Hello,

Our desert research group needs a rover that the wind rolls across dunes while it records what it passes. We have in mind a tumbleweed rover: a ball-shaped wire cage with the instruments inside. Driven vehicles dig in and run flat too soon for us. We would need five a year.

It should start on level soft sand in a wind of 6 m/s and stand gusts of 10 m/s. One person must be able to lift it, so 6 kg at most. It travels assembled in a truck bay 1.5 m wide, and may be up to 1.2 m high.

The payload is up to 1.5 kg, housing and battery included: camera, air temperature and humidity, pressure, motion, satellite position and radio. It draws 2.5 W and must run for 10 hours. Pictures must come out the right way up while the rover rolls. We also want the distance rolled, in steps of 1 m or finer. It charges overnight from the truck's 12 V supply through our standard 5.5 x 2.1 mm plug.

Expect blown sand, salt fog, strong sun and air from 0 to 45 °C. If part of the cage is bent, we must be able to replace that part in camp with hand tools and leave the rest standing.

A small prototype workshop will build it. There is no money for moulds or other tools that serve only this job, and one technician does the assembly. We hope for about 4,000 euros each, shop time included.

Regards,
Field instruments, dune research group

---

**Ten newtons to get moving**

The wind has to beat the sand, so I start there. I take a rolling resistance of 0.2 on soft sand. At the 6 kg limit that asks for 0.2 × 6 × 9.81 = 12 N. A flat sail with a drag factor of 1.17 gives 0.5 × 1.2 × 6² × 1.17 = 25 N per square metre at 6 m/s, so I need about half a square metre and every gram I can save.

The sail could be fixed in the cage and roll with it. A single panel then lies edge-on twice a turn and may never start. Crossed panels cure that, but they fill the middle of the cage, where the payload has to go, and the camera would tumble with them. So I split the rover into two bodies. The cage rolls. Inside it, on one bearing hub at each end, hangs a frame with the sail above and the instrument box below. The box is the pendulum that keeps the camera upright, and no motor is needed.

The sail is 1,148 by 582 mm, an oval of about 0.56 m². That gives 14 N at 6 m/s and 39 N at 10 m/s. The centre of its area stands about 90 mm above the hub axis, so a 10 m/s gust heels it with 39 × 0.09 = 3.5 N m. I estimate that the box rights the frame with 3 N m at most. The frame therefore leans, by about 40 degrees, and spills wind. That stays open: the camera looks along the track, so it pitches with the frame in gusts.

**A cage from one bend**

Plain hoops from hub to hub would let one hub twist against the other. I use 13 arcs slanting one way and 13 slanting the other. Each arc crosses three of the opposite set, which makes 39 crossings and braces the cage.

The wire is 3 mm galvanised spring steel, painted. Each arc is about 1.95 m long, so 26 of them weigh 26 × 1.95 m × 7.07 mm² × 7.85 g/cm³ = 2.8 kg. In 4 mm wire they would weigh 5.0 kg, which takes the rover past 7 kg and its rolling resistance past what the sail gives at 6 m/s.

Bending every arc to its true shape in the cage means several radii and a twist, with a set-up for each. The price rules that out. Every sweep is rolled to one radius, 600 mm, and sprung into place. Where a clip holds the wire straight, this costs 206,000 × 1.5 / 600 = 515 MPa, and I expect the wire to take a set at about 1,400 MPa. The springing also helps: it tensions a cord round the equator, so that all arcs share a load.

Clips, hubs and the box's tubs are sintered nylon, PA12. At 65 equator clips and 130 shoulder clips a year no mould would pay, and the budget has none. Each clip takes one arc in each face. Barbed prongs hold the wire while epoxy cures.

At the hub, 26 hooked wire ends lie between the cage hub and a clamp plate, drawn together by thirteen M3 screws. The halves stay 0.6 mm apart, so the screws squeeze the wire and not each other. To change an arc, you undo the equator cord, take off the two plates and cut that arc's three clips.

**Holding the hubs together**

The sprung arcs push the hubs apart, by my estimate with 50 N. A 12 mm aluminium shaft right through would hold them, but it weighs almost 0.4 kg and runs through the sail's plane. I use two short axles and a 2 mm aramid cord, looped between the frame hubs behind the sail.

The bows are 7075 tent-pole tube, 8 mm with a 1 mm wall, pinned into the frame hubs. The lower one works hardest. A 20 N wind load at its middle over a 1.2 m span gives 20 × 1,200 / 4 = 6,000 N mm. The box adds 7.4 N × 425 mm = 3,100 N mm in the other plane. Together that is 6,750 / 34.4 mm³ = 196 MPa, well under half the tube's yield strength, about 500 MPa.

**Sand at the bearings**

Each hub runs on two sealed stainless 608 bearings, 25 mm between centres. The outer rings turn under the load, so they get the tight seats, 21.99 mm in an aluminium sleeve. The axle stands still and takes a sliding fit. Wind and a hard bump put about 40 N on each axle, 31.5 mm from the first bearing, and the stay pulls with 50 N, 14 mm off the axis: (1,260 + 700) / 50 mm³ = 39 MPa in the 8 mm journal. Its sharp shoulder may triple that, still under the 160 MPa or so that 7075 bears in fatigue.

Nut and dust cap clamp all four rings, so the two spacers between the bearings must match; both are faced to 18 ± 0.02 mm. Outside, a closed cap keeps sand out. Inside, an acetal cup laps the sleeve's end by 4 mm with 1 mm of air all round. It does not touch the sleeve, so it adds no drag.

**A box that hangs**

The box is 430 × 130 × 115 mm and hangs from the straight middle of the lower bow by two split clamps, 350 mm apart. Its underside is 320 mm below the axis, which leaves at least 180 mm to the unloaded cage. Two nylon tubs are screwed and sealed together. The lid is 1.5 mm aluminium: it carries the box and is the ground plane for the satellite aerial. Sponge gaskets, 4 mm thick in 2.7 mm rebates, seal lid and hatches. A membrane vent lets the barometer read outside air.

The bought pack holds 7.4 V × 5.2 Ah = 38 Wh. A 1 A charger fills it in six hours or so, and stops outside 0 to 45 °C. The main board sits on a tray on four rubber mounts, with the camera on a bent-up tab. The air probe is in the left tub's rear wall, away from the board's heat, under a white louvred shield.

No wire crosses the turning joint. Four magnets in the right cage hub pass a Hall sensor in the frame hub at 4 mm. Its cable is tied along the lower bow at four places and plugs into the box's rear wall.

**Putting it together**

The box is built and wired first, then clamped to the lower bow. The frame hubs and upper bow follow, pinned with spring pins. The battery goes in through its end hatch, as it will be changed later. The sail is laced to the bows with 19 cable ties. Then come the cage hubs, the inner arcs, the clips and the outer arcs, then the clamp plates and dust caps, and last the equator cord and the clips' epoxy. All of it is hand work. One technician has yet to try springing in the 26 arcs alone. For service inside, the unscrewed tub hangs under the lid on two lanyards before any lead comes taut.

**Against the email**

- Start at 6 m/s: to be tested. I have 14 N against about 10 N, and the sail loses some of that as it heels.
- Gusts of 10 m/s: the bows hold on smooth sand, at 196 MPa. The heel, and gusts over bumps, are to be tested.
- Mass: I budgeted 4.6 kg, and the pieces add up to about 5.2 kg. That is inside 6 kg, to be confirmed on the scales.
- Size: met, 1,342 mm over the dust caps and about 1,050 mm high, for a bay of 1,500 by 1,200 mm.
- Payload of 1.5 kg: the bow carries it at rest; lid, clamps and pinned ends are to be tested over bumps. The main board's circuit must still show the barometer, motion sensor and radio.
- Ten hours: met on paper by a new, warm pack, 5.2 Ah / 0.4 A = 13 hours with converter losses. Not shown for an old pack at 0 °C: its data sheet must promise 4 Ah, or the pack must grow.
- Distance: the step is met, since four pulses in 3.33 m of travel are 0.83 m each. The total is missed, since one sensor cannot tell swinging from rolling. A second Hall sensor, placed so that its pulses overlap the first one's, must give the direction, so that a swing back takes off what the swing out added. Its place has to be worked out from the length of a pulse, measured on the first sensor. Its lead needs a way along the bow, a socket in the box and an input on the main board. The cage also flattens under load, so the scale needs calibrating on sand.
- Pictures: to be tested. The box hangs the right way up, but tilts by about 40 degrees in a 10 m/s gust, and wires pass in front of the lens. The group must say how much pitch it can use; for less, the box has to hang lower.
- Charging: the plug fits and a night is long enough, but the charger needs 12 V at the socket; to be tested on a truck battery at rest. If that gives less, another charger is needed.
- Sand, fog and sun: to be tested. Box and bearings are sealed and the wire is painted. Bare 7075 pits in salt, so the bows are anodised once they are bent and drilled, which adds a little to the price. The box's heat in full sun at 45 °C has to be worked out against the pack's limit.
- Camp repair: to be tested. Hand tools should do it, but new clips need time for their epoxy to cure.
- Price: not costed; parts and shop hours must be added up against 4,000 euros before release.

The weak spot is hard ground. I estimate that the cage sags 47 mm just standing, and that a fall of about 0.1 m onto rock bends the wire for good. Stiffer wire would cost the light start, so I have to ask the group whether its routes cross rock. If they do, the cage must be reworked.

The model below still has one Hall sensor; the second must be added before its release.

design.py (build123d, millimetres) builds the pieces and their assembly, and ends with product, the parts list, where each made piece names the folder of its shop programs. Its other words: bodies: what moves as one, the first standing still; joins: how the copies of a body hold; joints: a tree, each at 0 in the pose drawn; holds_by: the pair that keeps a setting, or hand, or load; loose: taken away before the rest moves; rolls: how it runs on the floor; cables: drawn only; order: each copy with the way it comes from, and how far; show: about six seconds of the product at work; along: threaded on before the wire is fixed; slings: cloth or cord fast to two bodies; in_place: wound, tied or threaded where it sits; yearly: how many are made in a year; spec: the ratings, loads, sizes and flows of such a product; harnesses: wires and cables with their ends, holds and runs, cut to length; tolerances: datums, sizes and fits that matter, by piece. Part 1 of 2:

FILE: design.py
"""Wind-driven tumbleweed rover: a wire cage rolls on two hubs round a frame that stays upright with its sail and instrument box."""

import math

from build123d import *


# Cage. X runs through the hubs. Each arc crosses three arcs of the other slant.
PAIRS = 13
PITCH = 360 / PAIRS
WIRE = 3
ARC_FREE_R = 600  # every sweep of an arc is rolled to this one radius and sprung into place, which keeps girdle and stay taut
CAGE_R = 525  # unloaded; the rover's weight flattens the underside by about 50, and the upper bow swings through up to 2 g
HUB_X = 650  # where the arcs lie between hub and clamp plate
EQUATOR_SLANT, SHOULDER_SLANT = 14, 10
# Stations of an arc: along the axis, radius, turn about the axis, dip toward it.
EQUATOR = (0, CAGE_R, 0, 0)
FLANK, FLANK_SLANT = (390, 478, 7.5, 20), 7
SHOULDER = (612, 266, PITCH / 2, 68)
MOUTH_R = 62  # the arc runs straight into the hub from here
HOOK_R, HOOK_BEND, HOOK_LEG = 32, 6, 9.5  # the leg is long enough to cock in its slot, and ends inside the hub
CLAMP_GAP = 0.6  # left between clamp halves, so that the screws squeeze what lies in them
PLAY = 0.3  # on sintered seats
LEAD_IN, EDGE = 0.5, 0.3
BARB = 0.4  # of every catch

# Crossing clips
CLIP_L, CLIP_WAIST, CLIP_WALL, CLIP_HALF = 50, 9, 1.5, 5
CLIP_STRAIGHT = CLIP_L + 4
CLIP_WEB, CLIP_GROOVE = 2.4, WIRE + 0.2  # between the two arcs; the groove leaves room for glue
CLIP_LAYER = (CLIP_WEB + WIRE) / 2
PRONG_L, PRONG_SLIT, PRONG_TIP = 14, 1, 3
AXIS_Z = CAGE_R + CLIP_HALF

# Hubs. Their own z points outward along the axis from the clamp face, their y up.
HUB_D, HUB_HALF = 115, 16
HUB_BOLT_R, HUB_BOLT_SEAT, HUB_BOSS, HUB_WALL = 47, 10, 13, 2
HUB_DECK, HUB_SPIGOT, HUB_SPIGOT_H = 4.5, 8, 2.6
HUB_WASHER, HUB_WASHER_T, HUB_SPRING_T = 9, 0.8, 0.6  # captive on each screw
FINGER_W, FINGER_T = 5, 2.2
FLANGE_GAP = 1.5  # the clamp plate stays clear of the sleeve's flange
MAGNETS, MAGNET_R, MAGNET_D, MAGNET_H = 4, 25, 6, 3
BEARING_BORE, BEARING_D, BEARING_W, BEARING_LAND = 8, 22, 7, 12.5  # 608
BEARING_SEAT, SEAT_BAND = 21.99, 0.01  # 22 M7, tight because the outer rings turn under the load
BEARING_ZS = (-27, -2)
SPACER_L = BEARING_ZS[1] - BEARING_ZS[0] - BEARING_W
SPACER_BAND = 0.02  # on that length: nut and cap clamp all four rings, so the spacers are alike within the bearings' end play
BEARINGS_END = BEARING_ZS[1] + BEARING_W
SPACER_D, SPACER_BORE, COLLAR_L = 12, 8.2, 2
RING_D, RING_BORE = 21.8, 19  # what bears on the outer rings
SLEEVE_D, SLEEVE_START = 28, -29
SLEEVE_FLANGE_D, SLEEVE_FLANGE_H = 34, 4
CAP_THREAD, CAP_PITCH, CAP_THREAD_START, CAP_RELIEF = 24, 1, 9, 2  # M24 x 1
CAP_UNDER, CAP_ROOF, CAP_TOP = 16.5, 18.5, 21
CAP_ROOT, SLEEVE_RELIEF = CAP_THREAD - 1.5 * CAP_PITCH, BEARINGS_END + 1
CAP_PINS, CAP_PIN_D, CAP_PIN_DEPTH = [(-11.5, 0), (11.5, 0)], 2.5, 2.5  # for a pin spanner
FRAME_HUB_D, FRAME_HUB_IN, FRAME_HUB_OUT = 90, -69, -41
SPINE, AXLE_BORE, BOW_BORE, SOCKET_L = 15, 12.2, 8.2, 28  # push fits
AXLE_HEAD_D, AXLE_HEAD_H = 26, 3
AXLE_D, JOURNAL_D, JOURNAL_END, AXLE_END = 12, 7.99, 5.5, 17.5  # journal 8 g6, then M8
AXLE_THREAD, AXLE_PITCH, AXLE_TIP = 8, 1.25, 0.8
AXLE_PIN_Z = (FRAME_HUB_IN + FRAME_HUB_OUT) / 2
PIN_D, PIN_L, PIN_FROM_END = 3, 24, 8  # ISO 8752
LABYRINTH_D, LABYRINTH_NECK, LABYRINTH_BORE, LABYRINTH_CUP = 34, 18, 11.9, 30  # pressed on a straight knurl
LABYRINTH_BACK, LABYRINTH_FLOOR, LABYRINTH_LIP = -33, -30, -25
CORD_D, STAY_Y, STAY_Z, STAY_PAD = 2, 14, 8, 8  # the stay between the frame hubs, behind the sail
HALL_D, HALL_L, HALL_TAIL, HALL_GAP, HALL_BOSS = 8, 56, 6, 4, 15  # potted M8 x 1 sensor

# Bows, from their middle outward: height, straight, (radius, angle) of each bend, leg.
TUBE, TUBE_WALL, TUBE_EDGE = 8, 1, 0.3
UPPER_BOW = (414, 0, [(900, -30), (290, -60)], 27)
LOWER_BOW = (-194, 190, [(900, 20), (150, 50)], 37)

# Sail
SAIL_GAP, SAIL_HALF, SAIL_CORNER = 13, 574, 120
CLOTH, HEM_CLOTH, HEM, HEM_SPLIT = 0.2, 0.4, 20, 40
SAIL_STACK = CLOTH + 2 * HEM_CLOTH
# Ties: along the bow from its middle.
CROWN_TIES = (-195, -62, 0, 62, 195)
UPPER_TIES = (-640, -500, -350, 350, 500, 640)
LOWER_TIES = (-580, -450, -300, -120, 120, 300, 450, 580)
# Tie: width, thickness, tail. Eyelet: hole, rim, distance from the bow.
RIM_TIE, RIM_EYELET = (3.6, 1.2, 0), (5, 9.5, SAIL_GAP + HEM / 2)
CROWN_TIE, CROWN_EYELET = (4.8, 1.3, 8), (6, 11, 42)
EYELET_SHEET, EYELET_GRIP = 0.2, 0.8 * SAIL_STACK  # the rolled rim squeezes the cloth

# Instrument box. Its own origin is the middle of its underside.
BOX_L, BOX_W, BOX_H, BOX_TOP, BOX_CORNER = 430, 130, 115, -205, 3
WALL, LID_T, HATCH_T = 2, 1.5, 3
TUB_L, TUB_H = BOX_L - 2 * HATCH_T, BOX_H - LID_T
SEAM_X = -45
SEAM_FLANGE, SEAM_SILL, SEAM_EAR = 4, 12, 12
SEAM_SCREWS = [(y, z) for z in (87, 26) for y in (-41, 41)]  # in line with the left hatch's opening, for a straight driver
SEAM_PEGS, PEG_D = [(-56, 58), (56, 58)], 5
OPENING, RIM_T, BOSS_H = (406, 100), 5, 9
HATCH_OPENING, HATCH_THROAT, HATCH_COLLAR, HATCH_TONGUE = (92, 76), 11, 16, 10
GASKET_T, GASKET_W, REBATE = 4, 5, 2.7  # soft sponge, squeezed by a third
LID_SCREWS = [(k * 102, y) for k in range(-2, 3) for y in (-60.5, 60.5)]
HATCH_SCREWS = [(y, TUB_H / 2 + z) for y in (-58, 58) for z in (-29, 29)]
INSERT_L, LONG_INSERT_L = 5, 8
M3_CLEAR, M4_CLEAR, M12_CLEAR, TAPPING_CLEAR, TAPPING_PILOT = 3.4, 4.5, 12.2, 2.4, 1.8
CLINCH_NUT_D, CLINCH_POST_D = 5.4, 4.2  # drilled seats of the self-clinching M4 nuts and M3 standoffs
HANGER_XS, HANGER_SCREWS = (-175, 175), [(0, -8), (0, 8)]
HANGER_L, HANGER_W, HANGER_CAP_H, HANGER_SEAT = 24, 28, 11, 8
HANGER_H = LOWER_BOW[0] - BOX_TOP
PORT_X, PORT_Z = 125, 55
BEZEL_D, BEZEL_H, WINDOW_D, WINDOW_T = 50, 11, 26, 2
BEZEL_BORE, BEZEL_SPIGOT, BEZEL_SCREW_R, BEZEL_SEAT, WINDOW_Z, PORT_PAD = 20, 24, 20, 5, 7, 8
O_RING_BORE, O_RING_CORD, O_RING_GROOVE = 27, 2.5, (3.4, 2)
RADOME_AT, RADOME_BASE, RADOME_TOP, RADOME_H = (139, -35), (44, 40), (34, 30), 25
RADOME_SCREWS = [(-16.5, 0), (16.5, 0)]
BUTTON_AT, VENT_AT = (173, -39), (192, -28)
LANYARD_EYE_X, LANYARD_LUG_X, LANYARD_LUG_Z, LANYARD_SAG = 150, 197, 102, 40  # the unscrewed tub hangs 80 under the lid
BUTTON_TRAVEL, BUTTON_DEPTH = 2, 22
SEAL_FREE, SEAL_H = 1.2, 1  # the rubber washer under each fitting, free and squeezed

# Inside the box
MOUNTS, MOUNT_BOSS, MOUNT_D, MOUNT_H = [(x, y) for x in (-21, 156) for y in (-19, 29)], 13, 15, 15
TRAY_X, TRAY_Y, TRAY_T, TRAY_BEND = (-30, 165), (-29, 38), 1.5, 1.5
TRAY_Z = MOUNT_BOSS + MOUNT_H
TRAY_WINDOWS, TRAY_WINDOW = [(35, 8), (95, 8)], (48, 32)
TAB_W, TAB_H = 36, 42
TAB_Y = TRAY_Y[0] - TRAY_BEND - TRAY_T
AERIAL_X, AERIAL_NOTCH = 55, (46, 11)  # keeps metal away from the controller's aerial
BOARD_AT, BOARD_L, BOARD_W, BOARD_T, BOARD_POST = (65, 5), 130, 60, 1.6, 8
BOARD_HOLES, BOARD_HOLE, BOARD_CORNER = [(-60, -25), (60, -25), (-60, 25), (60, 25), (0, 25)], 3.2, 2
# Sockets on the main board: battery, switch, charger, camera, satellite receiver, Hall sensor, aerial, air probe
SOCKETS = {"J1": (-58, 8), "J2": (-20, 23), "J3": (-47, 24), "J4": (38, -20), "J5": (45, 22), "J6": (59, 14), "J7": (30, 1), "J10": (-58, -9)}
CAMERA, CAMERA_DEPTH, LENS_D, LENS_L, CAMERA_SCREWS = 33, 14, 14, 14, [(-12, 0), (12, 0)]
PACK_X, PACK = -155, (69, 74, 20)
RAIL_H, RAIL_YS, PAD_T = 5, (-33, 0, 33), 3
STRAP_XS, STRAP_W, STRAP_T = (-18, 18), 12, 1.2
PACK_Z = WALL + RAIL_H + PAD_T
PACK_PLUG = (-170, 5, 60)  # the plug pair of the battery, just inside its hatch
SWITCH_PLUG = (175, 5, 70)
JACK_AT, RADIO_AERIAL_AT, HALL_SOCKET_AT, PROBE_AT = (0, 75), (85, 90), (180, 85), (-105, 45)  # on the rear wall
HALL_CABLE, PLUG_REACH, PLUG_TURN, PLUG_ARM, SOCKET_FACE = 3.5, 6.5, 19, 24, 3  # M8 A-coded, IEC 61076-2-104
SHIELD_Y, SHIELD_D, SHIELD_BORE, SHIELD_PITCH, SHIELD_PLATES, SHIELD_T = 42, 44, 22, 6, 6, 1.2
SHIELD_FOOT, SHIELD_SCREWS = (66, 26, 3), [(-28, 0), (28, 0)]
BRIDGE_H, FLOOR_BRIDGE = 4.5, (-75, 15)  # for cable ties
LEFT_BRIDGES, RIGHT_BRIDGES = [(-140, 68), (-80, 68)], [(85, 62), (145, 62)]  # on the rear wall

UP = (Align.CENTER, Align.CENTER, Align.MIN)
DOWN = (Align.CENTER, Align.CENTER, Align.MAX)
CENTRE = Pos(0, 0, AXIS_Z)
RIGHT_HUB = Plane.YZ.offset(HUB_X)
BOX = CENTRE * Pos(0, 0, BOX_TOP - BOX_H)
FRONT_WALL = Plane.XZ.offset(BOX_W / 2)
PORT = FRONT_WALL.shift_origin((PORT_X, -BOX_W / 2, PORT_Z))
TUB_ENDS = [Rot(0, 0, turn) * Plane.YZ.offset(TUB_L / 2).location for turn in (180, 0)]


def on_rear_wall(x, z, depth=0):
    """A place on the box's rear wall, its z pointing out."""
    return Pos(x, BOX_W / 2 - depth, z) * Rot(-90, 0, 0)


def turned(*outline):
    """A body of revolution about Z from (diameter, z) corners."""
    with BuildPart() as body:
        with BuildSketch(Plane.XZ):
            Polygon(*[(d / 2, z) for d, z in outline], align=None)
        revolve(axis=Axis.Z)
    return body.part


def ring(outside, bore, length, edge=EDGE):
    with BuildPart() as body:
        Cylinder(outside / 2, length, align=UP)
        Hole(bore / 2)
        if edge:
            chamfer(body.edges().filter_by(GeomType.CIRCLE), edge)
    return body.part


# ---------------------------------------------------------------- cage


def cage_place(x, radius, turn, dip):
    """A place on the cage: its x along the meridian, its z outward."""
    return Rot(turn, 0, 0) * Pos(x, 0, radius) * Rot(0, dip, 0)


def two_bends(start, heading, end, leaving):
    """Two tangent bends from one point and direction to another."""
    chord, spread = end - start, 2 * (1 - heading.dot(leaving))
    along = chord.dot(heading + leaving)
    lead = (math.sqrt(along**2 + spread * chord.dot(chord)) - along) / spread
    middle = (start + end + (heading - leaving) * lead) / 2
    first = Edge.make_tangent_arc(start, heading, middle)
    return [first, Edge.make_tangent_arc(middle, first % 1, end)]


def both_halves(half):
    """A centre line from end to end, out of its right half."""
    return [edge.rotate(Axis.Z, 180).reversed() for edge in reversed(half)] + half


def arc_line(layer):
    """Centre line of an outer (1) or inner (-1) arc. The two layers slant opposite ways and cross in the clips."""
    equator, flank, shoulder = (
        Plane(cage_place(x, radius, layer * turn, dip) * Pos(0, 0, layer * CLIP_LAYER) * Rot(0, 0, -layer * slant))
        for (x, radius, turn, dip), slant in ((EQUATOR, EQUATOR_SLANT), (FLANK, FLANK_SLANT), (SHOULDER, SHOULDER_SLANT))
    )
    mouth = Plane(cage_place(HUB_X, MOUTH_R, layer * 0.75 * PITCH, 90))
    run = MOUTH_R - HOOK_R

    def straight(plane, start, end):
        return Edge.make_line(plane.from_local_coords(start), plane.from_local_coords(end))

    middle = straight(equator, (0, 0), (CLIP_STRAIGHT / 2, 0))
    crossing = straight(shoulder, (-CLIP_STRAIGHT / 2, 0), (CLIP_STRAIGHT / 2, 0))
    root = straight(mouth, (0, 0), (run - HOOK_BEND, 0))
    hook = straight(mouth, (run, 0, -HOOK_BEND), (run, 0, -HOOK_BEND - HOOK_LEG))
    return both_halves([
        middle,
        *two_bends(middle @ 1, equator.x_dir, flank.origin, flank.x_dir),
        *two_bends(flank.origin, flank.x_dir, crossing @ 0, shoulder.x_dir),
        crossing,
        *two_bends(crossing @ 1, shoulder.x_dir, mouth.origin, mouth.x_dir),
        root,
        Edge.make_tangent_arc(root @ 1, mouth.x_dir, hook @ 0),
        hook,
    ])


def arc(layer):
    line = arc_line(layer)
    with BuildPart() as wire:
        with BuildSketch(Plane(line[0] @ 0, z_dir=line[0] % 0)):
            Circle(WIRE / 2)
        sweep(path=Wire(line))
    return wire.part


def make_outer_arc():
    return arc(1)


def make_inner_arc():
    return arc(-1)


def crossing_clip(slant):
    """One arc snaps into each face and is bonded there. A slit frees the groove's outer wall at both ends, as a barbed prong."""
    rail = CLIP_GROOVE + 2 * CLIP_WALL
    end = CLIP_L / 2 * math.tan(math.radians(slant)) + rail / 2
    with BuildPart() as clip:
        with BuildSketch() as bow_tie:
            side = [(CLIP_L / 2, end), (0, CLIP_WAIST / 2), (-CLIP_L / 2, end)]
            Polygon(*side, *[(-x, -y) for x, y in side], align=None)
            fillet(bow_tie.vertices(), 1)
        extrude(amount=CLIP_HALF, both=True)
        for flip in (0, 180):
            face = Rot(flip, 0, 0) * Rot(0, 0, -slant)
            section = Plane(face * Plane.YZ.location)
            with BuildSketch(section):
                with Locations((0, CLIP_WEB / 2)):
                    Rectangle(CLIP_L, CLIP_HALF, align=UP[1:])
                    Rectangle(rail, CLIP_HALF, align=UP[1:], mode=Mode.SUBTRACT)
                with Locations((0, CLIP_LAYER + CLIP_HALF / 2)):
                    SlotCenterToCenter(CLIP_HALF, CLIP_GROOVE, rotation=90)
            extrude(amount=CLIP_L, both=True, mode=Mode.SUBTRACT)
            for turn in (0, 180):
                tip = Plane(face * Rot(0, 0, turn) * Plane.YZ.offset(CLIP_L / 2).location)
                with BuildSketch(tip):
                    with Locations((BARB - WIRE / 2 - 1, CLIP_HALF - 1)):
                        RegularPolygon(1, 6)
                extrude(amount=-PRONG_TIP)
                with BuildSketch(tip):
                    Rectangle(PRONG_SLIT, 2 * CLIP_LAYER)
                extrude(amount=PRONG_L, both=True, mode=Mode.SUBTRACT)
    return clip.part


def make_equator_clip():
    """The girdle passes between the two arcs, so that nothing stands into the cage."""
    with BuildPart() as clip:
        add(crossing_clip(EQUATOR_SLANT))
        with Locations(Plane.XZ):
            Hole(CORD_D / 2 + 2 * PLAY)
    return clip.part


def make_shoulder_clip():
    return crossing_clip(SHOULDER_SLANT)


# ---------------------------------------------------------------- hubs

HUB_BOLTS = PolarLocations(HUB_BOLT_R, PAIRS, 90).local_locations
MAGNET_SEATS = PolarLocations(MAGNET_R, MAGNETS).local_locations
# The arcs lie in pairs beside each screw. A seat's z runs out along the wire.
ARC_SEATS = [(side, Plane.YZ.rotated((0, 0, 90 + (k + side / 4) * PITCH))) for k in range(PAIRS) for side in (-1, 1)]


def clamp_half(side, deck_r, edge):
    """What hub (-1) and clamp plate (1) share: a hollow disc, whose deck has a half-round seat for each arc and stands on the screws' bosses."""
    with BuildPart(mode=Mode.PRIVATE) as half:
        with BuildSketch(Plane.XY.offset(side * CLAMP_GAP / 2)):
            Circle(HUB_D / 2)
        extrude(amount=side * (HUB_HALF - CLAMP_GAP / 2))
        fillet(half.edges().group_by(Axis.Z)[-1 if side > 0 else 0], edge)
        Hole((SLEEVE_D + PLAY) / 2)
        chamfer(half.edges().filter_by(GeomType.CIRCLE).group_by(SortBy.RADIUS)[1], LEAD_IN)
        floor = Plane.XY.offset(side * (HUB_HALF - HUB_WALL))
        for radius, depth in ((HUB_D / 2 - HUB_WALL, HUB_HALF - HUB_WALL - HUB_DECK), (deck_r, HUB_HALF)):
            with BuildSketch(floor):
                Circle(radius)
                Circle(SLEEVE_FLANGE_D / 2 + (0 if side > 0 else HUB_WALL + PLAY), mode=Mode.SUBTRACT)
                with Locations(*HUB_BOLTS):
                    Circle(HUB_BOSS / 2, mode=Mode.SUBTRACT)
                with PolarLocations(HUB_D / 4, PAIRS, 90):  # ribs
                    Rectangle(HUB_D / 2, 1.5, mode=Mode.SUBTRACT)
            extrude(amount=-side * depth, mode=Mode.SUBTRACT)
        with BuildSketch(floor):  # windows for the hub's fingers, and for the powder
            with PolarLocations(HUB_BOLT_R, PAIRS, 90 + PITCH / 2):
                Rectangle(FINGER_W + 2.5, 10)
        extrude(amount=-side * HUB_HALF, mode=Mode.SUBTRACT)
        mouth = HUB_D / 2 - 2 * LEAD_IN
        seat = turned((0, HOOK_R), (WIRE, HOOK_R), (WIRE, mouth), (WIRE + 2, mouth + 2), (0, mouth + 2))
        with Locations(*[plane for _, plane in ARC_SEATS]):
            add(seat, mode=Mode.SUBTRACT)
    return half.part


def make_cage_hub():
    """Takes the hooked ends of all arcs. Each clicks in between a spigot and a finger; its hook cocks in a through slot, and holds it while the clamp plate is off."""
    with BuildPart() as hub:
        add(clamp_half(-1, HOOK_R - 3.5, 2.5))
        Cylinder(SLEEVE_FLANGE_D / 2 + PLAY, SLEEVE_FLANGE_H, align=DOWN, mode=Mode.SUBTRACT)
        with BuildSketch(Plane.XY.offset(-HUB_HALF)):  # the ring that the hooks go into
            Circle(HOOK_R + 3.5)
            Circle(HOOK_R - 3.5, mode=Mode.SUBTRACT)
        extrude(amount=HUB_HALF - HUB_DECK)
        with Locations((0, 0, -HUB_HALF)), Locations(*MAGNET_SEATS):
            Box(12, MAGNET_D + 2 * HUB_WALL, MAGNET_H + HUB_WALL, align=UP)
            Cylinder((MAGNET_D + PLAY) / 2, MAGNET_H, align=UP, mode=Mode.SUBTRACT)
        with BuildSketch(*[Plane.XZ.rotated((0, 0, 90 + (k + 0.5) * PITCH / 2)) for k in range(2 * PAIRS)]) as slot:
            near, far, deep = HOOK_R - (WIRE + PLAY) / 2, HOOK_R + (WIRE + PLAY) / 2, -HOOK_BEND - HOOK_LEG - 2 * PLAY
            low, out = -(WIRE + PLAY) / 2, HOOK_R + HOOK_BEND + PLAY
            Polygon((near, 0), (near, deep), (far, deep), (far, low), (out, low), (out, 0), align=None)
            fillet(slot.vertices().sort_by_distance((far, low, 0))[0], HOOK_BEND + low)
        extrude(amount=(WIRE + PLAY) / 2, both=True, mode=Mode.SUBTRACT)
        wall, tip = (WIRE + PLAY) / 2, WIRE / 2 - BARB
        finger = [(wall, -HUB_HALF), (wall + FINGER_T, -HUB_HALF), (wall + FINGER_T, HUB_SPIGOT_H), (wall + LEAD_IN, HUB_SPIGOT_H), (tip, 1.3), (wall, 0.6)]
        for hand in (-1, 1):
            with BuildSketch(*[plane.offset(HUB_BOLT_R) for side, plane in ARC_SEATS if side == hand]):
                Polygon(*[(hand * x, z) for x, z in finger][::hand], align=None)
            extrude(amount=FINGER_W / 2, both=True)
        spigot = turned((0, -HUB_DECK), (HUB_SPIGOT, -HUB_DECK), (HUB_SPIGOT, HUB_SPIGOT_H - LEAD_IN), (HUB_SPIGOT - 2 * LEAD_IN, HUB_SPIGOT_H), (0, HUB_SPIGOT_H))
        with Locations(*HUB_BOLTS):
            add(spigot)
            Hole(M3_CLEAR / 2)
        with Locations((0, 0, -HUB_HALF)), Locations(*HUB_BOLTS):
            Cylinder(2, LONG_INSERT_L + 1, align=UP, mode=Mode.SUBTRACT)
    return hub.part


def make_clamp_plate():
    """Bears on the arcs alone; the hub's spigots clock it."""
    with BuildPart() as plate:
        add(clamp_half(1, HOOK_R + HOOK_BEND, 3))
        Cylinder(HOOK_R + HOOK_BEND, FLANGE_GAP, align=UP, mode=Mode.SUBTRACT)
        with Locations(*HUB_BOLTS):
            Cylinder(HUB_SPIGOT / 2 + LEAD_IN, HUB_SPIGOT_H + 1, align=UP, mode=Mode.SUBTRACT)
        with Locations((0, 0, HUB_HALF)), Locations(*HUB_BOLTS):
            CounterBoreHole(M3_CLEAR / 2, HUB_WASHER / 2 + PLAY, HUB_HALF - HUB_BOLT_SEAT)
    return plate.part


def make_bearing_sleeve():
    """One bore, 22 M7, for both 608 bearings; the dust cap presses them against the lip."""
    return turned(
        (RING_BORE, SLEEVE_START), (SLEEVE_D - 2 * LEAD_IN, SLEEVE_START), (SLEEVE_D, SLEEVE_START + LEAD_IN),
        (SLEEVE_D, -SLEEVE_FLANGE_H), (SLEEVE_FLANGE_D, -SLEEVE_FLANGE_H), (SLEEVE_FLANGE_D, 0), (SLEEVE_D, 0),
        (SLEEVE_D, HUB_HALF - LEAD_IN), (SLEEVE_D - 2 * LEAD_IN, HUB_HALF),
        (CAP_THREAD, HUB_HALF), (CAP_THREAD, SLEEVE_RELIEF), (BEARING_D + 2 * LEAD_IN, SLEEVE_RELIEF), (BEARING_SEAT, SLEEVE_RELIEF - LEAD_IN),
        (BEARING_SEAT, BEARING_ZS[0]), (RING_BORE, BEARING_ZS[0]),
    )


def make_dust_cap():
    with BuildPart() as cap:
        add(turned(
            (0, CAP_ROOF), (RING_BORE, CAP_ROOF), (RING_BORE, BEARINGS_END), (RING_D - 2 * EDGE, BEARINGS_END), (RING_D, BEARINGS_END + EDGE),
            (RING_D, CAP_THREAD_START), (CAP_ROOT, CAP_THREAD_START), (CAP_THREAD, CAP_THREAD_START + 0.75 * CAP_PITCH),
            (CAP_THREAD, CAP_UNDER - CAP_RELIEF), (CAP_ROOT, CAP_UNDER - CAP_RELIEF), (CAP_ROOT, CAP_UNDER),
            (SLEEVE_D, CAP_UNDER), (SLEEVE_D, CAP_TOP - LEAD_IN), (SLEEVE_D - 2 * LEAD_IN, CAP_TOP), (0, CAP_TOP),
        ))
        with Locations((0, 0, CAP_TOP)), Locations(*CAP_PINS):
            Hole(CAP_PIN_D / 2, CAP_PIN_DEPTH)
    return cap.part


def make_axle():
    start = FRAME_HUB_IN - AXLE_HEAD_H
    with BuildPart() as axle:
        add(turned(
            (0, start), (AXLE_HEAD_D - 2 * LEAD_IN, start), (AXLE_HEAD_D, start + LEAD_IN), (AXLE_HEAD_D, FRAME_HUB_IN),
            (AXLE_D, FRAME_HUB_IN), (AXLE_D, BEARING_ZS[0] - LEAD_IN), (AXLE_D - 2 * LEAD_IN, BEARING_ZS[0]),
            (JOURNAL_D, BEARING_ZS[0]), (JOURNAL_D, AXLE_END - AXLE_TIP), (JOURNAL_D - 2 * AXLE_TIP, AXLE_END), (0, AXLE_END),
        ))
        with Locations(Location((0, 0, AXLE_PIN_Z), (0, 90, 0))):
            Hole(PIN_D / 2)
    return axle.part


def make_inner_spacer():
    return ring(SPACER_D, SPACER_BORE, SPACER_L)


def make_outer_spacer():
    return ring(RING_D, RING_BORE, SPACER_L)


def make_axle_collar():
    return ring(SPACER_D, SPACER_BORE, COLLAR_L)


def make_labyrinth_ring():
    """Pressed on the axle's knurl; its cup laps the sleeve's end without touching it and throws sand off."""
    return turned(
        (LABYRINTH_BORE + 2 * LEAD_IN, FRAME_HUB_OUT), (LABYRINTH_NECK, FRAME_HUB_OUT), (LABYRINTH_NECK, LABYRINTH_BACK),
        (LABYRINTH_D, LABYRINTH_BACK), (LABYRINTH_D, LABYRINTH_LIP), (LABYRINTH_CUP, LABYRINTH_LIP),
        (LABYRINTH_CUP, LABYRINTH_FLOOR), (LABYRINTH_BORE, LABYRINTH_FLOOR), (LABYRINTH_BORE, FRAME_HUB_OUT + LEAD_IN),
    )


# ---------------------------------------------------------------- frame and sail


def bow_half(bow, inset=0):
    """The right half of a bow's centre line in the sail's own plane, or the line that runs inset inside it."""
    height, flat, bends, leg = bow
    point, way = Vector(flat, height - math.copysign(inset, height)), Vector(1, 0)
    edges = [Edge.make_line((0, point.Y), point)] if flat else []
    for radius, angle in bends:
        chord = way.rotate(Axis.Z, angle / 2) * 2 * (radius - inset) * math.sin(math.radians(abs(angle) / 2))
        edges.append(Edge.make_tangent_arc(point, way, point + chord))
        point, way = point + chord, way.rotate(Axis.Z, angle)
    return edges + [Edge.make_line(point, point + way * leg)]


def bow_line(bow):
    return both_halves([edge.rotate(Axis.X, 90) for edge in bow_half(bow)])


def on_bow(bow, distance):
    """A place on a bow, measured from its middle: its x along the tube, its z away from the sail."""
    line = Wire(bow_line(bow))
    at = 0.5 + distance / line.length
    way = (line % at) * math.copysign(1, bow[0])
    return Plane(line @ at, x_dir=way, z_dir=way.cross(Vector(0, 1, 0))).location


def bow_socket(bow):
    """A bow's end in the frame hub: its z runs out along the tube."""
    leg = bow_line(bow)[-1]
    end, back = RIGHT_HUB.to_local_coords(leg @ 1), RIGHT_HUB.to_local_coords(leg @ 0)
    return Plane(end, x_dir=(1, 0, 0), z_dir=back - end).location


BOW_SOCKETS = [bow_socket(UPPER_BOW), bow_socket(LOWER_BOW)]
HUB_PINS = [place * Rot(0, 90, 0) for place in (Pos(0, 0, AXLE_PIN_Z), *(socket * Pos(0, 0, PIN_FROM_END) for socket in BOW_SOCKETS))]


def bow_tube(bow):
    line = bow_line(bow)
    with BuildPart() as tube:
        with BuildSketch(Plane(line[0] @ 0, x_dir=(line[0] % 0).cross(Vector(0, 1, 0)), z_dir=line[0] % 0)):
            Circle(TUBE / 2)
            Circle(TUBE / 2 - TUBE_WALL, mode=Mode.SUBTRACT)
        sweep(path=Wire(line))
        chamfer([end.outer_wire().edge() for end in tube.faces().filter_by(GeomType.PLANE)], TUBE_EDGE)
        pin = line[-1] @ 1 - (line[-1] % 1) * PIN_FROM_END
        with Locations(Plane.XZ), Locations((-pin.X, pin.Z), (pin.X, pin.Z)):
            Hole(PIN_D / 2, TUBE)
    return tube.part


def make_upper_bow():
    return bow_tube(UPPER_BOW)


def make_lower_bow():
    return bow_tube(LOWER_BOW)


def make_frame_hub():
    """Joins both bows to the axle; three spring pins cross its spine. The right one carries the Hall sensor."""
    length = FRAME_HUB_OUT - FRAME_HUB_IN
    with BuildPart() as hub:
        with Locations((0, 0, FRAME_HUB_IN)):
            Cylinder(FRAME_HUB_D / 2, length, align=UP)
        fillet(hub.edges().filter_by(GeomType.CIRCLE), 2)
        Hole(AXLE_BORE / 2)
        chamfer(hub.edges().filter_by(GeomType.CIRCLE).group_by(SortBy.RADIUS)[1], LEAD_IN)
        with BuildSketch(Plane.XY.offset(FRAME_HUB_OUT)) as pockets:
            Circle(FRAME_HUB_D / 2 - HUB_WALL)
            Rectangle(SPINE, FRAME_HUB_D, mode=Mode.SUBTRACT)
            fillet(pockets.vertices(), 3)
            Circle(PIN_L / 2, mode=Mode.SUBTRACT)
        extrude(amount=HUB_WALL - length, mode=Mode.SUBTRACT)
        with Locations(*HUB_PINS[1:]):
            Cylinder(PIN_D / 2 + HUB_WALL, PIN_L)
        with Locations((0, 0, FRAME_HUB_IN)):
            with GridLocations(2 * STAY_Y - 2, 0, 2, 1):  # the stay bears on these pads
                Box(12, 2 * STAY_Z + 8, STAY_PAD, align=UP)
            with Locations((MAGNET_R, 0)):
                Cylinder(HALL_BOSS / 2, length, align=UP)
        with Locations(Location((MAGNET_R, 0, FRAME_HUB_IN), (180, 0, 0))):
            CounterSinkHole((HALL_D + PLAY) / 2, (HALL_D + PLAY) / 2 + LEAD_IN, counter_sink_angle=90)
        with Locations(*BOW_SOCKETS):
            Cylinder(BOW_BORE / 2, FRAME_HUB_D / 2, align=UP, mode=Mode.SUBTRACT)
            with Locations((0, 0, SOCKET_L)):  # lead-in
                Cone(BOW_BORE / 2, TUBE / 2 + 2, 8, align=UP, mode=Mode.SUBTRACT)
        with Locations(*HUB_PINS):
            Hole(PIN_D / 2)
            with Locations(Pos(0, 0, PIN_L / 2), Rot(180, 0, 0) * Pos(0, 0, PIN_L / 2)):  # ways for the punch
                Cylinder(2.5, FRAME_HUB_D / 2, align=UP, mode=Mode.SUBTRACT)
        with GridLocations(2 * STAY_Y, 2 * STAY_Z, 2, 2):
            Hole(CORD_D / 2 + PLAY)
    return hub.part


def sail_outline(inset):
    """Follows both bows, and is cut back at each side to clear the axle's head."""
    upper, lower = (bow_half(bow, SAIL_GAP + inset) for bow in (UPPER_BOW, LOWER_BOW))
    half = [*upper, Edge.make_line(upper[-1] @ 1, lower[-1] @ 1), *lower]
    with BuildSketch(mode=Mode.PRIVATE) as outline:
        make_face(half + [edge.rotate(Axis.Y, 180) for edge in half])
        Rectangle(2 * (SAIL_HALF - inset), 2 * CAGE_R, mode=Mode.INTERSECT)
        sides = outline.vertices().group_by(Axis.X)
        fillet(sides[0] + sides[-1], SAIL_CORNER - inset)
    return outline.sketch


RIM_PLACES = [on_bow(UPPER_BOW, s) for s in UPPER_TIES] + [on_bow(LOWER_BOW, s) for s in LOWER_TIES]
CROWN_PLACES = [on_bow(UPPER_BOW, s) for s in CROWN_TIES]


def eyelet_places(places, eyelet):
    return [place * Pos(0, 0, -eyelet[2]) * Rot(90, 0, 0) for place in places]


def eyelet_centres(places, eyelet):
    return [(place.position.X, place.position.Z) for place in eyelet_places(places, eyelet)]


def cloth(outline, thickness):
    """A flat panel, with holes for the eyelets."""
    with BuildPart() as panel:
        with BuildSketch():
            add(outline)
            for places, eyelet in ((RIM_PLACES, RIM_EYELET), (CROWN_PLACES, CROWN_EYELET)):
                with Locations(*eyelet_centres(places, eyelet)):
                    Circle(eyelet[0] / 2 + EYELET_SHEET, mode=Mode.SUBTRACT)
        extrude(amount=thickness, dir=(0, 0, 1))
    return panel.part


def make_sail():
    return cloth(sail_outline(0), CLOTH)


def hem(side):
    with BuildSketch() as band:
        add(sail_outline(0))
        add(sail_outline(HEM), mode=Mode.SUBTRACT)
        with Locations(*eyelet_centres(CROWN_PLACES, CROWN_EYELET)):  # patches under the crown's eyelets
            Circle(12)
        with Locations((0, HEM_SPLIT)):
            Rectangle(2 * HUB_X, CAGE_R, align=(Align.CENTER, side), mode=Mode.INTERSECT)
    return cloth(band.sketch, HEM_CLOTH)


def make_upper_hem():
    return hem(Align.MIN)


def make_lower_hem():
    return hem(Align.MAX)


def set_eyelet(hole, rim):
    """An eyelet rolled over its washer."""
    face = [(hole + 2 * EYELET_SHEET, EYELET_GRIP / 2), (rim, EYELET_GRIP / 2), (rim - 1.5, 1.2), (hole + 1, 1.2), (hole, 0.8)]
    return turned(*face, *[(d, -z) for d, z in reversed(face)])


def make_rim_eyelet():
    return set_eyelet(*RIM_EYELET[:2])


def make_crown_eyelet():
    return set_eyelet(*CROWN_EYELET[:2])


def sail_tie(tie, eyelet):
    """A cable tie drawn tight round the bow and through an eyelet."""
    (width, thick, tail), (hole, _, distance) = tie, eyelet
    foot = distance - math.sqrt(hole**2 - width**2) / 2
    with BuildPart() as loop:
        with BuildSketch(Plane.YZ):
            for grow, mode in ((thick, Mode.ADD), (0, Mode.SUBTRACT)):
                with BuildSketch(mode=mode) as shape:
                    top, low = TUBE / 2 + grow, 2 + grow
                    Polygon((top, 0), (-top, 0), (-low, -foot - grow), (low, -foot - grow), align=None)
                    fillet(shape.vertices().group_by(Axis.Y)[0], 0.6 + grow)
                    Circle(top)
        extrude(amount=width / 2, both=True)
        with Locations((0, -TUBE / 2, 0)):
            Box(width + 2.6, 4.6, 6, align=(Align.CENTER, Align.MAX, Align.CENTER))
            with Locations((0, -2.3, 0)):
                Box(width, thick, tail + 4, align=UP)
    return loop.part


def make_rim_tie():
    return sail_tie(RIM_TIE, RIM_EYELET)


def make_crown_tie():
    return sail_tie(CROWN_TIE, CROWN_EYELET)


# ---------------------------------------------------------------- instrument box


def rebate(opening):
    return [size + 2 * GASKET_W + 2 for size in opening]


def tie_bridge():
    with BuildPart(mode=Mode.PRIVATE) as bridge:
        Box(10, 4, BRIDGE_H, align=UP)
        Box(5, 4, 2.5, align=UP, mode=Mode.SUBTRACT)
    return bridge.part


def tub(side):
    """What the left (-1) and right (1) part of the box share: walls, rim, end frame and seam flange."""
    end = Plane(TUB_ENDS[side > 0])
    with BuildPart(mode=Mode.PRIVATE) as shell:
        Box(TUB_L, BOX_W, TUB_H, align=UP)
        fillet(shell.edges().filter_by(Axis.X).group_by(Axis.Z)[0], BOX_CORNER)
        with Locations((0, 0, WALL)):
            Box(TUB_L - 2 * RIM_T, BOX_W - 2 * WALL, TUB_H - WALL - RIM_T, align=UP, mode=Mode.SUBTRACT)
        with Locations((0, 0, TUB_H)), Locations(*LID_SCREWS):  # bosses for the lid's inserts
            Box(10, 9, BOSS_H, align=DOWN)
            Hole(2, INSERT_L + 2)
        with Locations(end), Locations(*HATCH_SCREWS):
            Box(11, 10, BOSS_H, align=DOWN)
            Hole(2, INSERT_L + 2)
        with BuildSketch(Plane.YZ.offset(SEAM_X)):
            with Locations((0, WALL)):
                Rectangle(BOX_W - 2 * WALL, TUB_H - WALL, align=UP[1:])
            with Locations((0, SEAM_SILL)):
                RectangleRounded(OPENING[1], 2 * TUB_H, 8, align=UP[1:], mode=Mode.SUBTRACT)
            with Locations(*[(y + math.copysign(SEAM_EAR / 2, y), z) for y, z in SEAM_SCREWS]):
                SlotCenterToCenter(SEAM_EAR, SEAM_EAR)
        extrude(amount=side * SEAM_FLANGE)
        with BuildSketch(end):  # the throat that guides the hatch's collar
            with Locations((0, TUB_H / 2)):
                RectangleRounded(*[size + 2 * WALL for size in HATCH_OPENING], 3 + WALL)
        extrude(amount=-HATCH_THROAT)
        with BuildSketch(Plane.XY.offset(LANYARD_LUG_Z)):
            with Locations((side * LANYARD_LUG_X, 0)):
                with Locations((side * 4, 0)):
                    RectangleRounded(16, 10, 2)
                Circle(CORD_D / 2 + 2 * PLAY, mode=Mode.SUBTRACT)
        extrude(amount=-6)
        for face, opening in ((Plane.XY.offset(TUB_H), OPENING), (Plane(end.location * Pos(0, TUB_H / 2)), HATCH_OPENING)):
            with BuildSketch(face):
                RectangleRounded(*opening, 3)
            extrude(amount=-HATCH_THROAT, mode=Mode.SUBTRACT)
            with BuildSketch(face):
                RectangleRounded(*rebate(opening), 6)
            extrude(amount=-REBATE, mode=Mode.SUBTRACT)
        split(bisect_by=Plane.YZ.offset(SEAM_X), keep=Keep.TOP if side > 0 else Keep.BOTTOM)
    return shell.part


def make_left_tub():
    """Holds the battery, and the air probe, far from the heat of the board."""
    with BuildPart() as part:
        add(tub(-1))
        with Locations(Plane.YZ.offset(SEAM_X)):
            with Locations(*SEAM_SCREWS):
                Hole(M3_CLEAR / 2, SEAM_FLANGE)
            with Locations(*SEAM_PEGS):
                Hole(PEG_D / 2 + PLAY, SEAM_FLANGE)
        with Locations((PACK_X, 0, WALL)):  # three rails with end stops, bridged for the straps
            with Locations(*[(0, y) for y in RAIL_YS]):
                Box(PACK[0] + 9, 8, RAIL_H + PAD_T + 6, align=UP)
            with Locations((0, 0, RAIL_H)):
                Box(PACK[0] + 1, PACK[1], PACK[2], align=UP, mode=Mode.SUBTRACT)
            with Locations(*[(x, 0) for x in STRAP_XS]):
                Box(STRAP_W + 2, PACK[1], RAIL_H / 2, align=UP, mode=Mode.SUBTRACT)
        with Locations(on_rear_wall(*PROBE_AT)):
            Hole(6 + PLAY / 2, WALL)
            with Locations(*SHIELD_SCREWS):
                Cylinder(4.5, BOSS_H, align=DOWN)
                Hole(2, INSERT_L + 2)
        with Locations(Pos(*FLOOR_BRIDGE, WALL), *[on_rear_wall(x, z, WALL) * Rot(180, 0, 0) for x, z in LEFT_BRIDGES]):
            add(tie_bridge())
    return part.part


BEZEL_SCREWS = PolarLocations(BEZEL_SCREW_R, 4, 45).local_locations


def make_right_tub():
    """Holds the tray, and has the camera's port."""
    with BuildPart() as part:
        add(tub(1))
        with Locations(Plane.YZ.offset(SEAM_X)):
            with Locations(*SEAM_SCREWS):
                Cylinder(SEAM_EAR / 2 - 1, INSERT_L + 2, align=UP)
                Hole(2, INSERT_L + 2)
            with Locations(*SEAM_PEGS):
                Cone(PEG_D / 2 - LEAD_IN, PEG_D / 2, 3.5, align=DOWN)
        with Locations(PORT):
            Cylinder(BEZEL_D / 2, PORT_PAD, align=DOWN)
            CounterSinkHole(BEZEL_SPIGOT / 2 + PLAY, BEZEL_SPIGOT / 2 + PLAY + LEAD_IN, PORT_PAD, 90)
            with Locations(*BEZEL_SCREWS):
                Hole(2, INSERT_L + 1.5)
        with Locations((0, 0, MOUNT_BOSS)), Locations(*MOUNTS):
            Cylinder(MOUNT_D / 2, MOUNT_BOSS - WALL, align=DOWN)
            Hole(2.5, MOUNT_BOSS - WALL)
        with Locations(on_rear_wall(*JACK_AT)):
            Hole(4 + PLAY / 2, WALL)
        with Locations(on_rear_wall(*HALL_SOCKET_AT)):
            Hole(5 + PLAY / 2, WALL)
        with Locations(*[on_rear_wall(x, z, WALL) * Rot(180, 0, 0) for x, z in RIGHT_BRIDGES]):
            add(tie_bridge())
    return part.part


def make_lid():
    """Carries the box from the hangers, and is the ground plane of the satellite aerial."""
    with BuildPart() as lid:
        with BuildSketch():
            RectangleRounded(BOX_L, BOX_W, 2)
            with Locations(*LID_SCREWS):
                Circle(M3_CLEAR / 2, mode=Mode.SUBTRACT)
            with Locations(*[(x, 0) for x in HANGER_XS]), Locations(*HANGER_SCREWS):
                Circle(CLINCH_NUT_D / 2, mode=Mode.SUBTRACT)  # M4 blind clinch nuts
            with Locations(BUTTON_AT, VENT_AT):
                Circle(M12_CLEAR / 2, mode=Mode.SUBTRACT)
            with Locations(RADOME_AT):
                RectangleRounded(14, 12, 2, mode=Mode.SUBTRACT)
                with Locations(*RADOME_SCREWS):
                    Circle(TAPPING_CLEAR / 2, mode=Mode.SUBTRACT)
        extrude(amount=LID_T)
    return lid.part


def make_end_hatch():
    """Comes off for the battery at the left and the memory card at the right. Its collar pilots it, and keeps it flat against the gasket.

    A barbed tongue in each side clicks in behind the tub's throat, so that the hatch stays on without its screws.
    """
    with BuildPart() as hatch:
        with BuildSketch() as outline:
            Rectangle(BOX_W, TUB_H - PLAY, align=UP[1:])
            fillet(outline.vertices().group_by(Axis.Y)[0], BOX_CORNER)
            with Locations(*HATCH_SCREWS):
                Circle(M3_CLEAR / 2, mode=Mode.SUBTRACT)
        extrude(amount=HATCH_T)
        width, height = (size - 2 * PLAY for size in HATCH_OPENING)
        with BuildSketch():
            with Locations((0, TUB_H / 2)):
                RectangleRounded(width, height, 3)
        extrude(amount=-HATCH_COLLAR)
        chamfer(hatch.edges().group_by(Axis.Z)[0], LEAD_IN)
        with BuildSketch(Plane.XY.offset(HATCH_T - WALL)):
            with Locations((0, TUB_H / 2)):
                RectangleRounded(width - 2 * WALL, height - 2 * WALL, 1)
        extrude(amount=-HATCH_T - HATCH_COLLAR, mode=Mode.SUBTRACT)
        with Locations((0, TUB_H / 2)), GridLocations(0, HATCH_TONGUE + 1, 1, 2):
            Box(BOX_W, 1, HATCH_COLLAR, align=DOWN, mode=Mode.SUBTRACT)
        root, crest, behind = width / 2 - LEAD_IN, HATCH_OPENING[0] / 2 + BARB, -HATCH_THROAT - PLAY
        barb = [(root, -HATCH_COLLAR), (crest, behind - 1), (crest, behind - 0.5), (root, behind + 1)]
        with BuildSketch(*[Plane((0, TUB_H / 2), x_dir=(hand, 0, 0), z_dir=(0, -hand, 0)) for hand in (-1, 1)]):
            Polygon(*barb, align=None)
        extrude(amount=HATCH_TONGUE / 2, both=True)
    return hatch.part


def gasket(opening):
    length, width = rebate(opening)
    with BuildPart() as seal:
        with BuildSketch():
            RectangleRounded(length - 1, width - 1, 6)
            RectangleRounded(length - 1 - 2 * GASKET_W, width - 1 - 2 * GASKET_W, 3, mode=Mode.SUBTRACT)
        extrude(amount=GASKET_T)
    return seal.part


def make_lid_gasket():
    return gasket(OPENING)


def make_hatch_gasket():
    return gasket(HATCH_OPENING)


def hanger_half(height):
    """Half of a split clamp round the lower bow, which runs along x through the origin."""
    gap = math.copysign(CLAMP_GAP / 2, height)
    with BuildPart() as half:
        with BuildSketch(Plane.XY.offset(gap)):
            RectangleRounded(HANGER_L, HANGER_W, 4)
            with Locations(*HANGER_SCREWS):
                Circle(M4_CLEAR / 2, mode=Mode.SUBTRACT)
        extrude(amount=height - gap)
        with Locations(Plane.YZ):
            Hole(TUBE / 2)
    return half.part


def make_hanger_saddle():
    return hanger_half(-HANGER_H)


def make_hanger_cap():
    """The screws' heads are sunk, clear of the sail."""
    with BuildPart() as cap:
        add(hanger_half(HANGER_CAP_H))
        with Locations((0, 0, HANGER_CAP_H)), Locations(*HANGER_SCREWS):
            Hole(4.1, HANGER_CAP_H - HANGER_SEAT)
    return cap.part


def make_radome():
    with BuildPart() as radome:
        for wall, mode in ((0, Mode.ADD), (WALL, Mode.SUBTRACT)):
            for (length, width), z in ((RADOME_BASE, 0), (RADOME_TOP, RADOME_H - wall)):
                with BuildSketch(Plane.XY.offset(z)):
                    RectangleRounded(length - 2 * wall, width - 2 * wall, 6 - wall)
            loft(mode=mode)
        fillet(radome.edges().group_by(Axis.Z)[-1], 3)
        with Locations(*RADOME_SCREWS):
            Cylinder(3.6, 9, align=UP)
            Hole(TAPPING_PILOT / 2, 9)
    return radome.part


def make_probe_shield():
    """A stack of white dishes shades the air probe from sun and sand, and lets the wind through. Two ribs hold it off the warm box."""
    top, flat = (SHIELD_PLATES - 1) * SHIELD_PITCH / 2, SHIELD_BORE + 8
    length, height, thick = SHIELD_FOOT
    with BuildPart() as shield:
        for k in range(SHIELD_PLATES):
            bore = SHIELD_BORE if 0 < k < SHIELD_PLATES - 1 else 0
            dish = turned((bore, 0), (flat, 0), (SHIELD_D, SHIELD_T - SHIELD_PITCH), (SHIELD_D, -SHIELD_PITCH), (flat, -SHIELD_T), (bore, -SHIELD_T))
            with Locations((0, SHIELD_Y, top - k * SHIELD_PITCH)):
                add(dish)
        with Locations((0, SHIELD_Y)), PolarLocations((SHIELD_BORE + flat) / 4, 3, 90):
            Cylinder(1.5, 2 * top)
        with BuildSketch(Plane.XZ):
            with GridLocations(flat - 2, 0, 2, 1):
                Rectangle(WALL, height - 4)
        extrude(amount=flat / 2 - 3 - SHIELD_Y)
        with BuildSketch(Plane.XZ):
            RectangleRounded(length, height, 8)
            Circle(10, mode=Mode.SUBTRACT)
            with Locations(*SHIELD_SCREWS):
                Circle(M3_CLEAR / 2, mode=Mode.SUBTRACT)
        extrude(amount=-thick)
        with BuildSketch(Plane.XZ):  # the probe's way
            Circle(7.5)
        extrude(amount=-SHIELD_Y, mode=Mode.SUBTRACT)
    return shield.part


def make_bezel():
    with BuildPart() as bezel:
        add(turned(
            (BEZEL_BORE, -PORT_PAD), (BEZEL_SPIGOT - 2 * LEAD_IN, -PORT_PAD), (BEZEL_SPIGOT, LEAD_IN - PORT_PAD), (BEZEL_SPIGOT, 0),
            (BEZEL_D, 0), (BEZEL_D, BEZEL_H), (WINDOW_D + 4, BEZEL_H), (WINDOW_D + 2 * PLAY, WINDOW_Z + WINDOW_T),
            (WINDOW_D + 2 * PLAY, WINDOW_Z), (BEZEL_BORE, WINDOW_Z),
        ))
        fillet(bezel.edges().filter_by(GeomType.CIRCLE).group_by(Axis.Z)[-1].sort_by(SortBy.RADIUS)[-1], 5)
        width, depth = O_RING_GROOVE
        with BuildSketch():
            Circle((O_RING_BORE + O_RING_CORD + width) / 2)
            Circle((O_RING_BORE + O_RING_CORD - width) / 2, mode=Mode.SUBTRACT)
        extrude(amount=depth, mode=Mode.SUBTRACT)
        with Locations((0, 0, BEZEL_H)), Locations(*BEZEL_SCREWS):
            CounterBoreHole(M3_CLEAR / 2, 3.1, BEZEL_H - BEZEL_SEAT)
    return bezel.part


def make_window():
    with BuildPart() as window:
        Cylinder(WINDOW_D / 2, WINDOW_T, align=UP)
    return window.part


def tray_outline():
    with BuildSketch(mode=Mode.PRIVATE) as outline:
        with Locations((TRAY_X[0], TRAY_Y[0])):
            RectangleRounded(TRAY_X[1] - TRAY_X[0], TRAY_Y[1] - TRAY_Y[0], 4, align=Align.MIN)
        with Locations((AERIAL_X, TRAY_Y[0])):
            RectangleRounded(AERIAL_NOTCH[0], 2 * AERIAL_NOTCH[1], 4, mode=Mode.SUBTRACT)
        with Locations(*TRAY_WINDOWS):
            RectangleRounded(*TRAY_WINDOW, 6, mode=Mode.SUBTRACT)
        with Locations(*MOUNTS):
            Circle(M4_CLEAR / 2, mode=Mode.SUBTRACT)
        with Locations(BOARD_AT), Locations(*BOARD_HOLES):
            Circle(CLINCH_POST_D / 2, mode=Mode.SUBTRACT)  # M3 clinch standoffs
    return outline.sketch


def make_tray():
    """Carries the main board, and the camera on a tab that is bent up."""
    with BuildPart() as tray:
        extrude(tray_outline(), amount=TRAY_T)
        with BuildSketch(Plane.YZ.offset(PORT_X)) as tab:
            Polygon((TRAY_Y[0], 0), (TRAY_Y[0], TRAY_T), (TAB_Y + TRAY_T, TRAY_T), (TAB_Y + TRAY_T, TAB_H), (TAB_Y, TAB_H), (TAB_Y, 0), align=None)
            with Locations((TRAY_Y[0], 0)):
                Rectangle(1, TRAY_T, align=Align.MIN)
            fillet(tab.vertices().sort_by_distance((TAB_Y, 0, 0))[0], TRAY_BEND + TRAY_T)
            fillet(tab.vertices().sort_by_distance((TAB_Y + TRAY_T, TRAY_T, 0))[0], TRAY_BEND)
        extrude(amount=TAB_W / 2, both=True)
        with Locations(Location((PORT_X, TAB_Y, PORT_Z - TRAY_Z), (90, 0, 0))), Locations(*CAMERA_SCREWS):
            Hole(M3_CLEAR / 2, TRAY_T)
    return tray.part


def make_battery_pad():
    with BuildPart() as pad:
        with BuildSketch():
            RectangleRounded(PACK[0], PACK[1], 3)
        extrude(amount=PAD_T)
    return pad.part


def make_main_board():
    with BuildPart() as board:
        with BuildSketch():
            RectangleRounded(BOARD_L, BOARD_W, BOARD_CORNER)
            with Locations(*BOARD_HOLES):
                Circle(BOARD_HOLE / 2, mode=Mode.SUBTRACT)
        extrude(amount=BOARD_T)
    return board.part


# ---------------------------------------------------------------- bought parts


def make_battery():
    with BuildPart() as pack:
        Box(*PACK, align=UP)
        fillet(pack.edges().filter_by(Axis.X), 9)
    return pack.part

def make_battery_strap():
    with BuildPart() as strap:
        for grow, mode in ((STRAP_T, Mode.ADD), (0, Mode.SUBTRACT)):
            with BuildSketch(Plane.YZ) as loop:
                with Locations((0, RAIL_H / 2 - grow)):
                    Rectangle(PACK[1] + 2 * grow, RAIL_H / 2 + PAD_T + PACK[2] + 2 * grow, align=UP[1:])
                fillet(loop.vertices().group_by(Axis.Y)[-1], 9 + grow)
            extrude(amount=STRAP_W / 2, both=True, mode=mode)
    return strap.part


def make_camera():
    with BuildPart() as camera:
        Box(CAMERA, CAMERA, CAMERA_DEPTH, align=UP)
        fillet(camera.edges().filter_by(Axis.Z), 3)
        Cylinder(LENS_D / 2, CAMERA_DEPTH + LENS_L, align=UP)
        with Locations((0, 0, CAMERA_DEPTH + LENS_L)):
            Cone(3, 5.5, 1.5, align=DOWN, mode=Mode.SUBTRACT)
        with Locations(*CAMERA_SCREWS):
            Hole(1.5, 6)
        with Locations((0, CAMERA / 2, CAMERA_DEPTH / 2)):  # JST GH socket
            Box(10.8, 4, 4.3)
    return camera.part


def make_satellite_receiver():
    with BuildPart() as receiver:
        Box(22, 20, 3, align=UP)
        Box(18, 18, 7, align=UP)  # patch aerial
        Box(8.3, 4.3, 4, align=DOWN)  # JST GH socket
    return receiver.part


def make_radio_aerial():
    with BuildPart() as aerial:
        Box(80, 14, 0.8, align=DOWN)
    return aerial.part


def make_rubber_mount():
    return turned((0, -10), (4, -10), (4, 0), (MOUNT_D, 0), (MOUNT_D, MOUNT_H), (4, MOUNT_H), (4, MOUNT_H - 4), (0, MOUNT_H - 4))


def make_power_switch():
    with BuildPart() as switch:
        add(turned((0, 4 - BUTTON_DEPTH), (12, 4 - BUTTON_DEPTH), (12, SEAL_H), (17, SEAL_H), (17, 5), (16, 6), (14.2, 6), (14.2, 2), (0, 2)))
        with Locations((0, 0, -BUTTON_DEPTH)), GridLocations(5, 0, 2, 1):
            Box(0.5, 2, 4, align=UP)
    return switch.part


def make_power_button():
    with BuildPart() as button:
        with Locations((0, 0, 2 + BUTTON_TRAVEL)):
            Cylinder(7, 12, align=UP)
        fillet(button.edges().group_by(Axis.Z)[-1], 3)
    return button.part


def hexagon(across, height):
    with BuildPart(mode=Mode.PRIVATE) as prism:
        with BuildSketch():
            RegularPolygon(across / 2, 6, major_radius=False)
        extrude(amount=height)
    return prism.part


def make_vent():
    with BuildPart() as vent:
        add(turned((6, -7), (12, -7), (12, SEAL_H), (15.6, SEAL_H), (15.6, 15), (12, 18), (0, 18), (0, 6), (6, 6), (6, 5), (0, 5), (0, 4.5), (6, 4.5)))
        with Locations((0, 0, 12)):
            add(hexagon(16, 3))
        with Locations((0, 0, 7)), Locations(Plane.XZ, Plane.YZ):
            Hole(1.5)
    return vent.part


def make_air_probe():
    """A potted plastic stem; the element sits under the sintered cap at its tip."""
    with BuildPart() as probe:
        add(turned((0, -8), (12, -8), (12, 5), (8, 5), (8, SHIELD_Y - 7), (12, SHIELD_Y - 7), (12, SHIELD_Y + 5), (8, SHIELD_Y + 7), (0, SHIELD_Y + 7)))
        with Locations((0, 0, SEAL_H)):
            add(hexagon(16, 4))
    return probe.part


def make_hall_sensor():
    return turned((0, 0), (HALL_D - 1, 0), (HALL_D, -0.5), (HALL_D, -HALL_L), (6, -HALL_L), (5, -HALL_L - HALL_TAIL), (0, -HALL_L - HALL_TAIL))


def make_hall_socket():
    with BuildPart() as shell:
        add(turned((0, -12), (10, -12), (10, 0), (13, 0), (13, SOCKET_FACE), (8, SOCKET_FACE), (8, -4), (5.4, -4), (5.4, 2.5), (0, 2.5)))
        with Locations((0, 0, -12)), PolarLocations(1.7, 3, 30):  # solder cups
            Cylinder(0.7, 3, align=DOWN)
    return shell.part


def make_hall_plug():
    with BuildPart() as plug:
        add(turned((0, 7), (5.6, 7), (5.6, 0), (8, 0), (8, PLUG_REACH), (10, PLUG_REACH), (10, 11), (12.5, 11), (12.5, 24), (10, 25.25), (0, 25.25)))
        with Locations(Location((0, 0, PLUG_TURN), (0, 90, 0))):
            Cylinder(4.75, PLUG_ARM, align=UP)
    return plug.part


def make_lanyard_eye():
    with BuildPart() as eye:
        Box(19, 19, 1.5, align=UP)
        with Locations((0, 0, 1.5)):
            add(tie_bridge(), rotation=(0, 0, 90))
    return eye.part


def make_charging_socket():
    return turned((0, -13), (6.5, -13), (6.5, -8), (8, -8), (8, 0), (10, 0), (10, 2), (5.7, 2), (5.7, -7), (2, -7), (2, 0), (0, 0))


def make_socket_cap():
    with BuildPart() as cap:
        add(turned((9.7, 0.2), (13, 0.2), (13, 4), (0, 4), (0, 2), (9.7, 2)))
        with BuildSketch(Plane.XY.offset(4)):  # pull tab
            with Locations((-8, 0)):
                SlotOverall(12, 7)
        extrude(amount=-1.5)
    return cap.part


def make_cap_strap():
    """Moulded in one with the cap. Its ring lies under the socket's flange, and seals it."""
    with BuildPart() as strap:
        low, high = (SEAL_H - SEAL_FREE) / 2, SEAL_H + 4
        with BuildSketch(Plane.XZ):
            with Locations((0, (low + high) / 2)):
                SlotOverall(56, high - low)
                SlotOverall(56 - 2 * SEAL_FREE, high - low - 2 * SEAL_FREE, mode=Mode.SUBTRACT)
        extrude(amount=1.5, both=True)
        split(bisect_by=Plane.YZ)
        Hole(6.5)
        with Locations((0, 0, low)):
            Cylinder(7, SEAL_FREE, align=UP)
        Hole(4)
    return strap.part


def nut(thread, across, height, collar=0):
    with BuildPart() as body:
        add(hexagon(across, height))
        if collar:
            Cylinder(0.46 * across, collar, align=UP)
        Hole(thread / 2)
    return body.part


def screw(thread, length, head, height, key, edge):
    with BuildPart() as body:
        Cylinder(head / 2, height, align=UP)
        fillet(body.edges().group_by(Axis.Z)[-1], edge)
        Cylinder(thread / 2, length, align=DOWN)
        with Locations((0, 0, 0.4 * height)):
            add(hexagon(key, height), mode=Mode.SUBTRACT)
    return body.part


def make_hub_screw():
    """Tightened to 0.25 N m: 420 N, or 8 MPa under the washer. The conical washer follows the nylon as it settles."""
    plain = screw(3, 25, 5.5, 3, 2.5, 0.3)
    with BuildPart() as body:
        Cylinder(HUB_WASHER / 2, HUB_WASHER_T, align=UP)
        Cylinder(3.5, HUB_WASHER_T + HUB_SPRING_T, align=UP)
        with Locations((0, 0, HUB_WASHER_T + HUB_SPRING_T)):
            add(plain)
    return body.part


def make_hanger_screw():
    return screw(4, 25, 7.6, 2.2, 2.5, 1.8)


def make_hatch_screw():
    return screw(3, 8, 5.7, 1.65, 2, 1.3)


def make_long_screw():
    return screw(3, 10, 5.7, 1.65, 2, 1.3)


def make_short_screw():
    return screw(3, 6, 5.7, 1.65, 2, 1.3)


def make_tray_screw():
    return screw(4, 5, 7.6, 2.2, 2.5, 1.8)


def make_tapping_screw():
    with BuildPart() as body:
        add(turned((0, -9.5), (0.4, -9.5), (2.2, -7.7), (2.2, 0), (4.2, 0), (4.2, 1), (2.8, 1.8), (0, 1.8)))
        with Locations(Pos(0, 0, 1.8), Pos(0, 0, 1.8) * Rot(0, 0, 90)):
            Box(2.2, 0.5, 2, mode=Mode.SUBTRACT)
    return body.part


def make_hall_socket_nut():
    return nut(10, 12, 2.5)


def make_axle_nut():
    return nut(AXLE_THREAD, 13, 6.8, 9.2)


def make_socket_nut():
    return nut(8, 13, 4)


def make_panel_nut():
    return nut(12, 15, 2.8)


def make_switch_nut():
    return nut(12, 14, 2)


def make_insert():
    return turned((3, -INSERT_L), (4, -INSERT_L), (4, 0), (3, 0))


def make_hub_insert():
    return turned((3, -LONG_INSERT_L), (4, -LONG_INSERT_L), (4, 0), (3, 0))
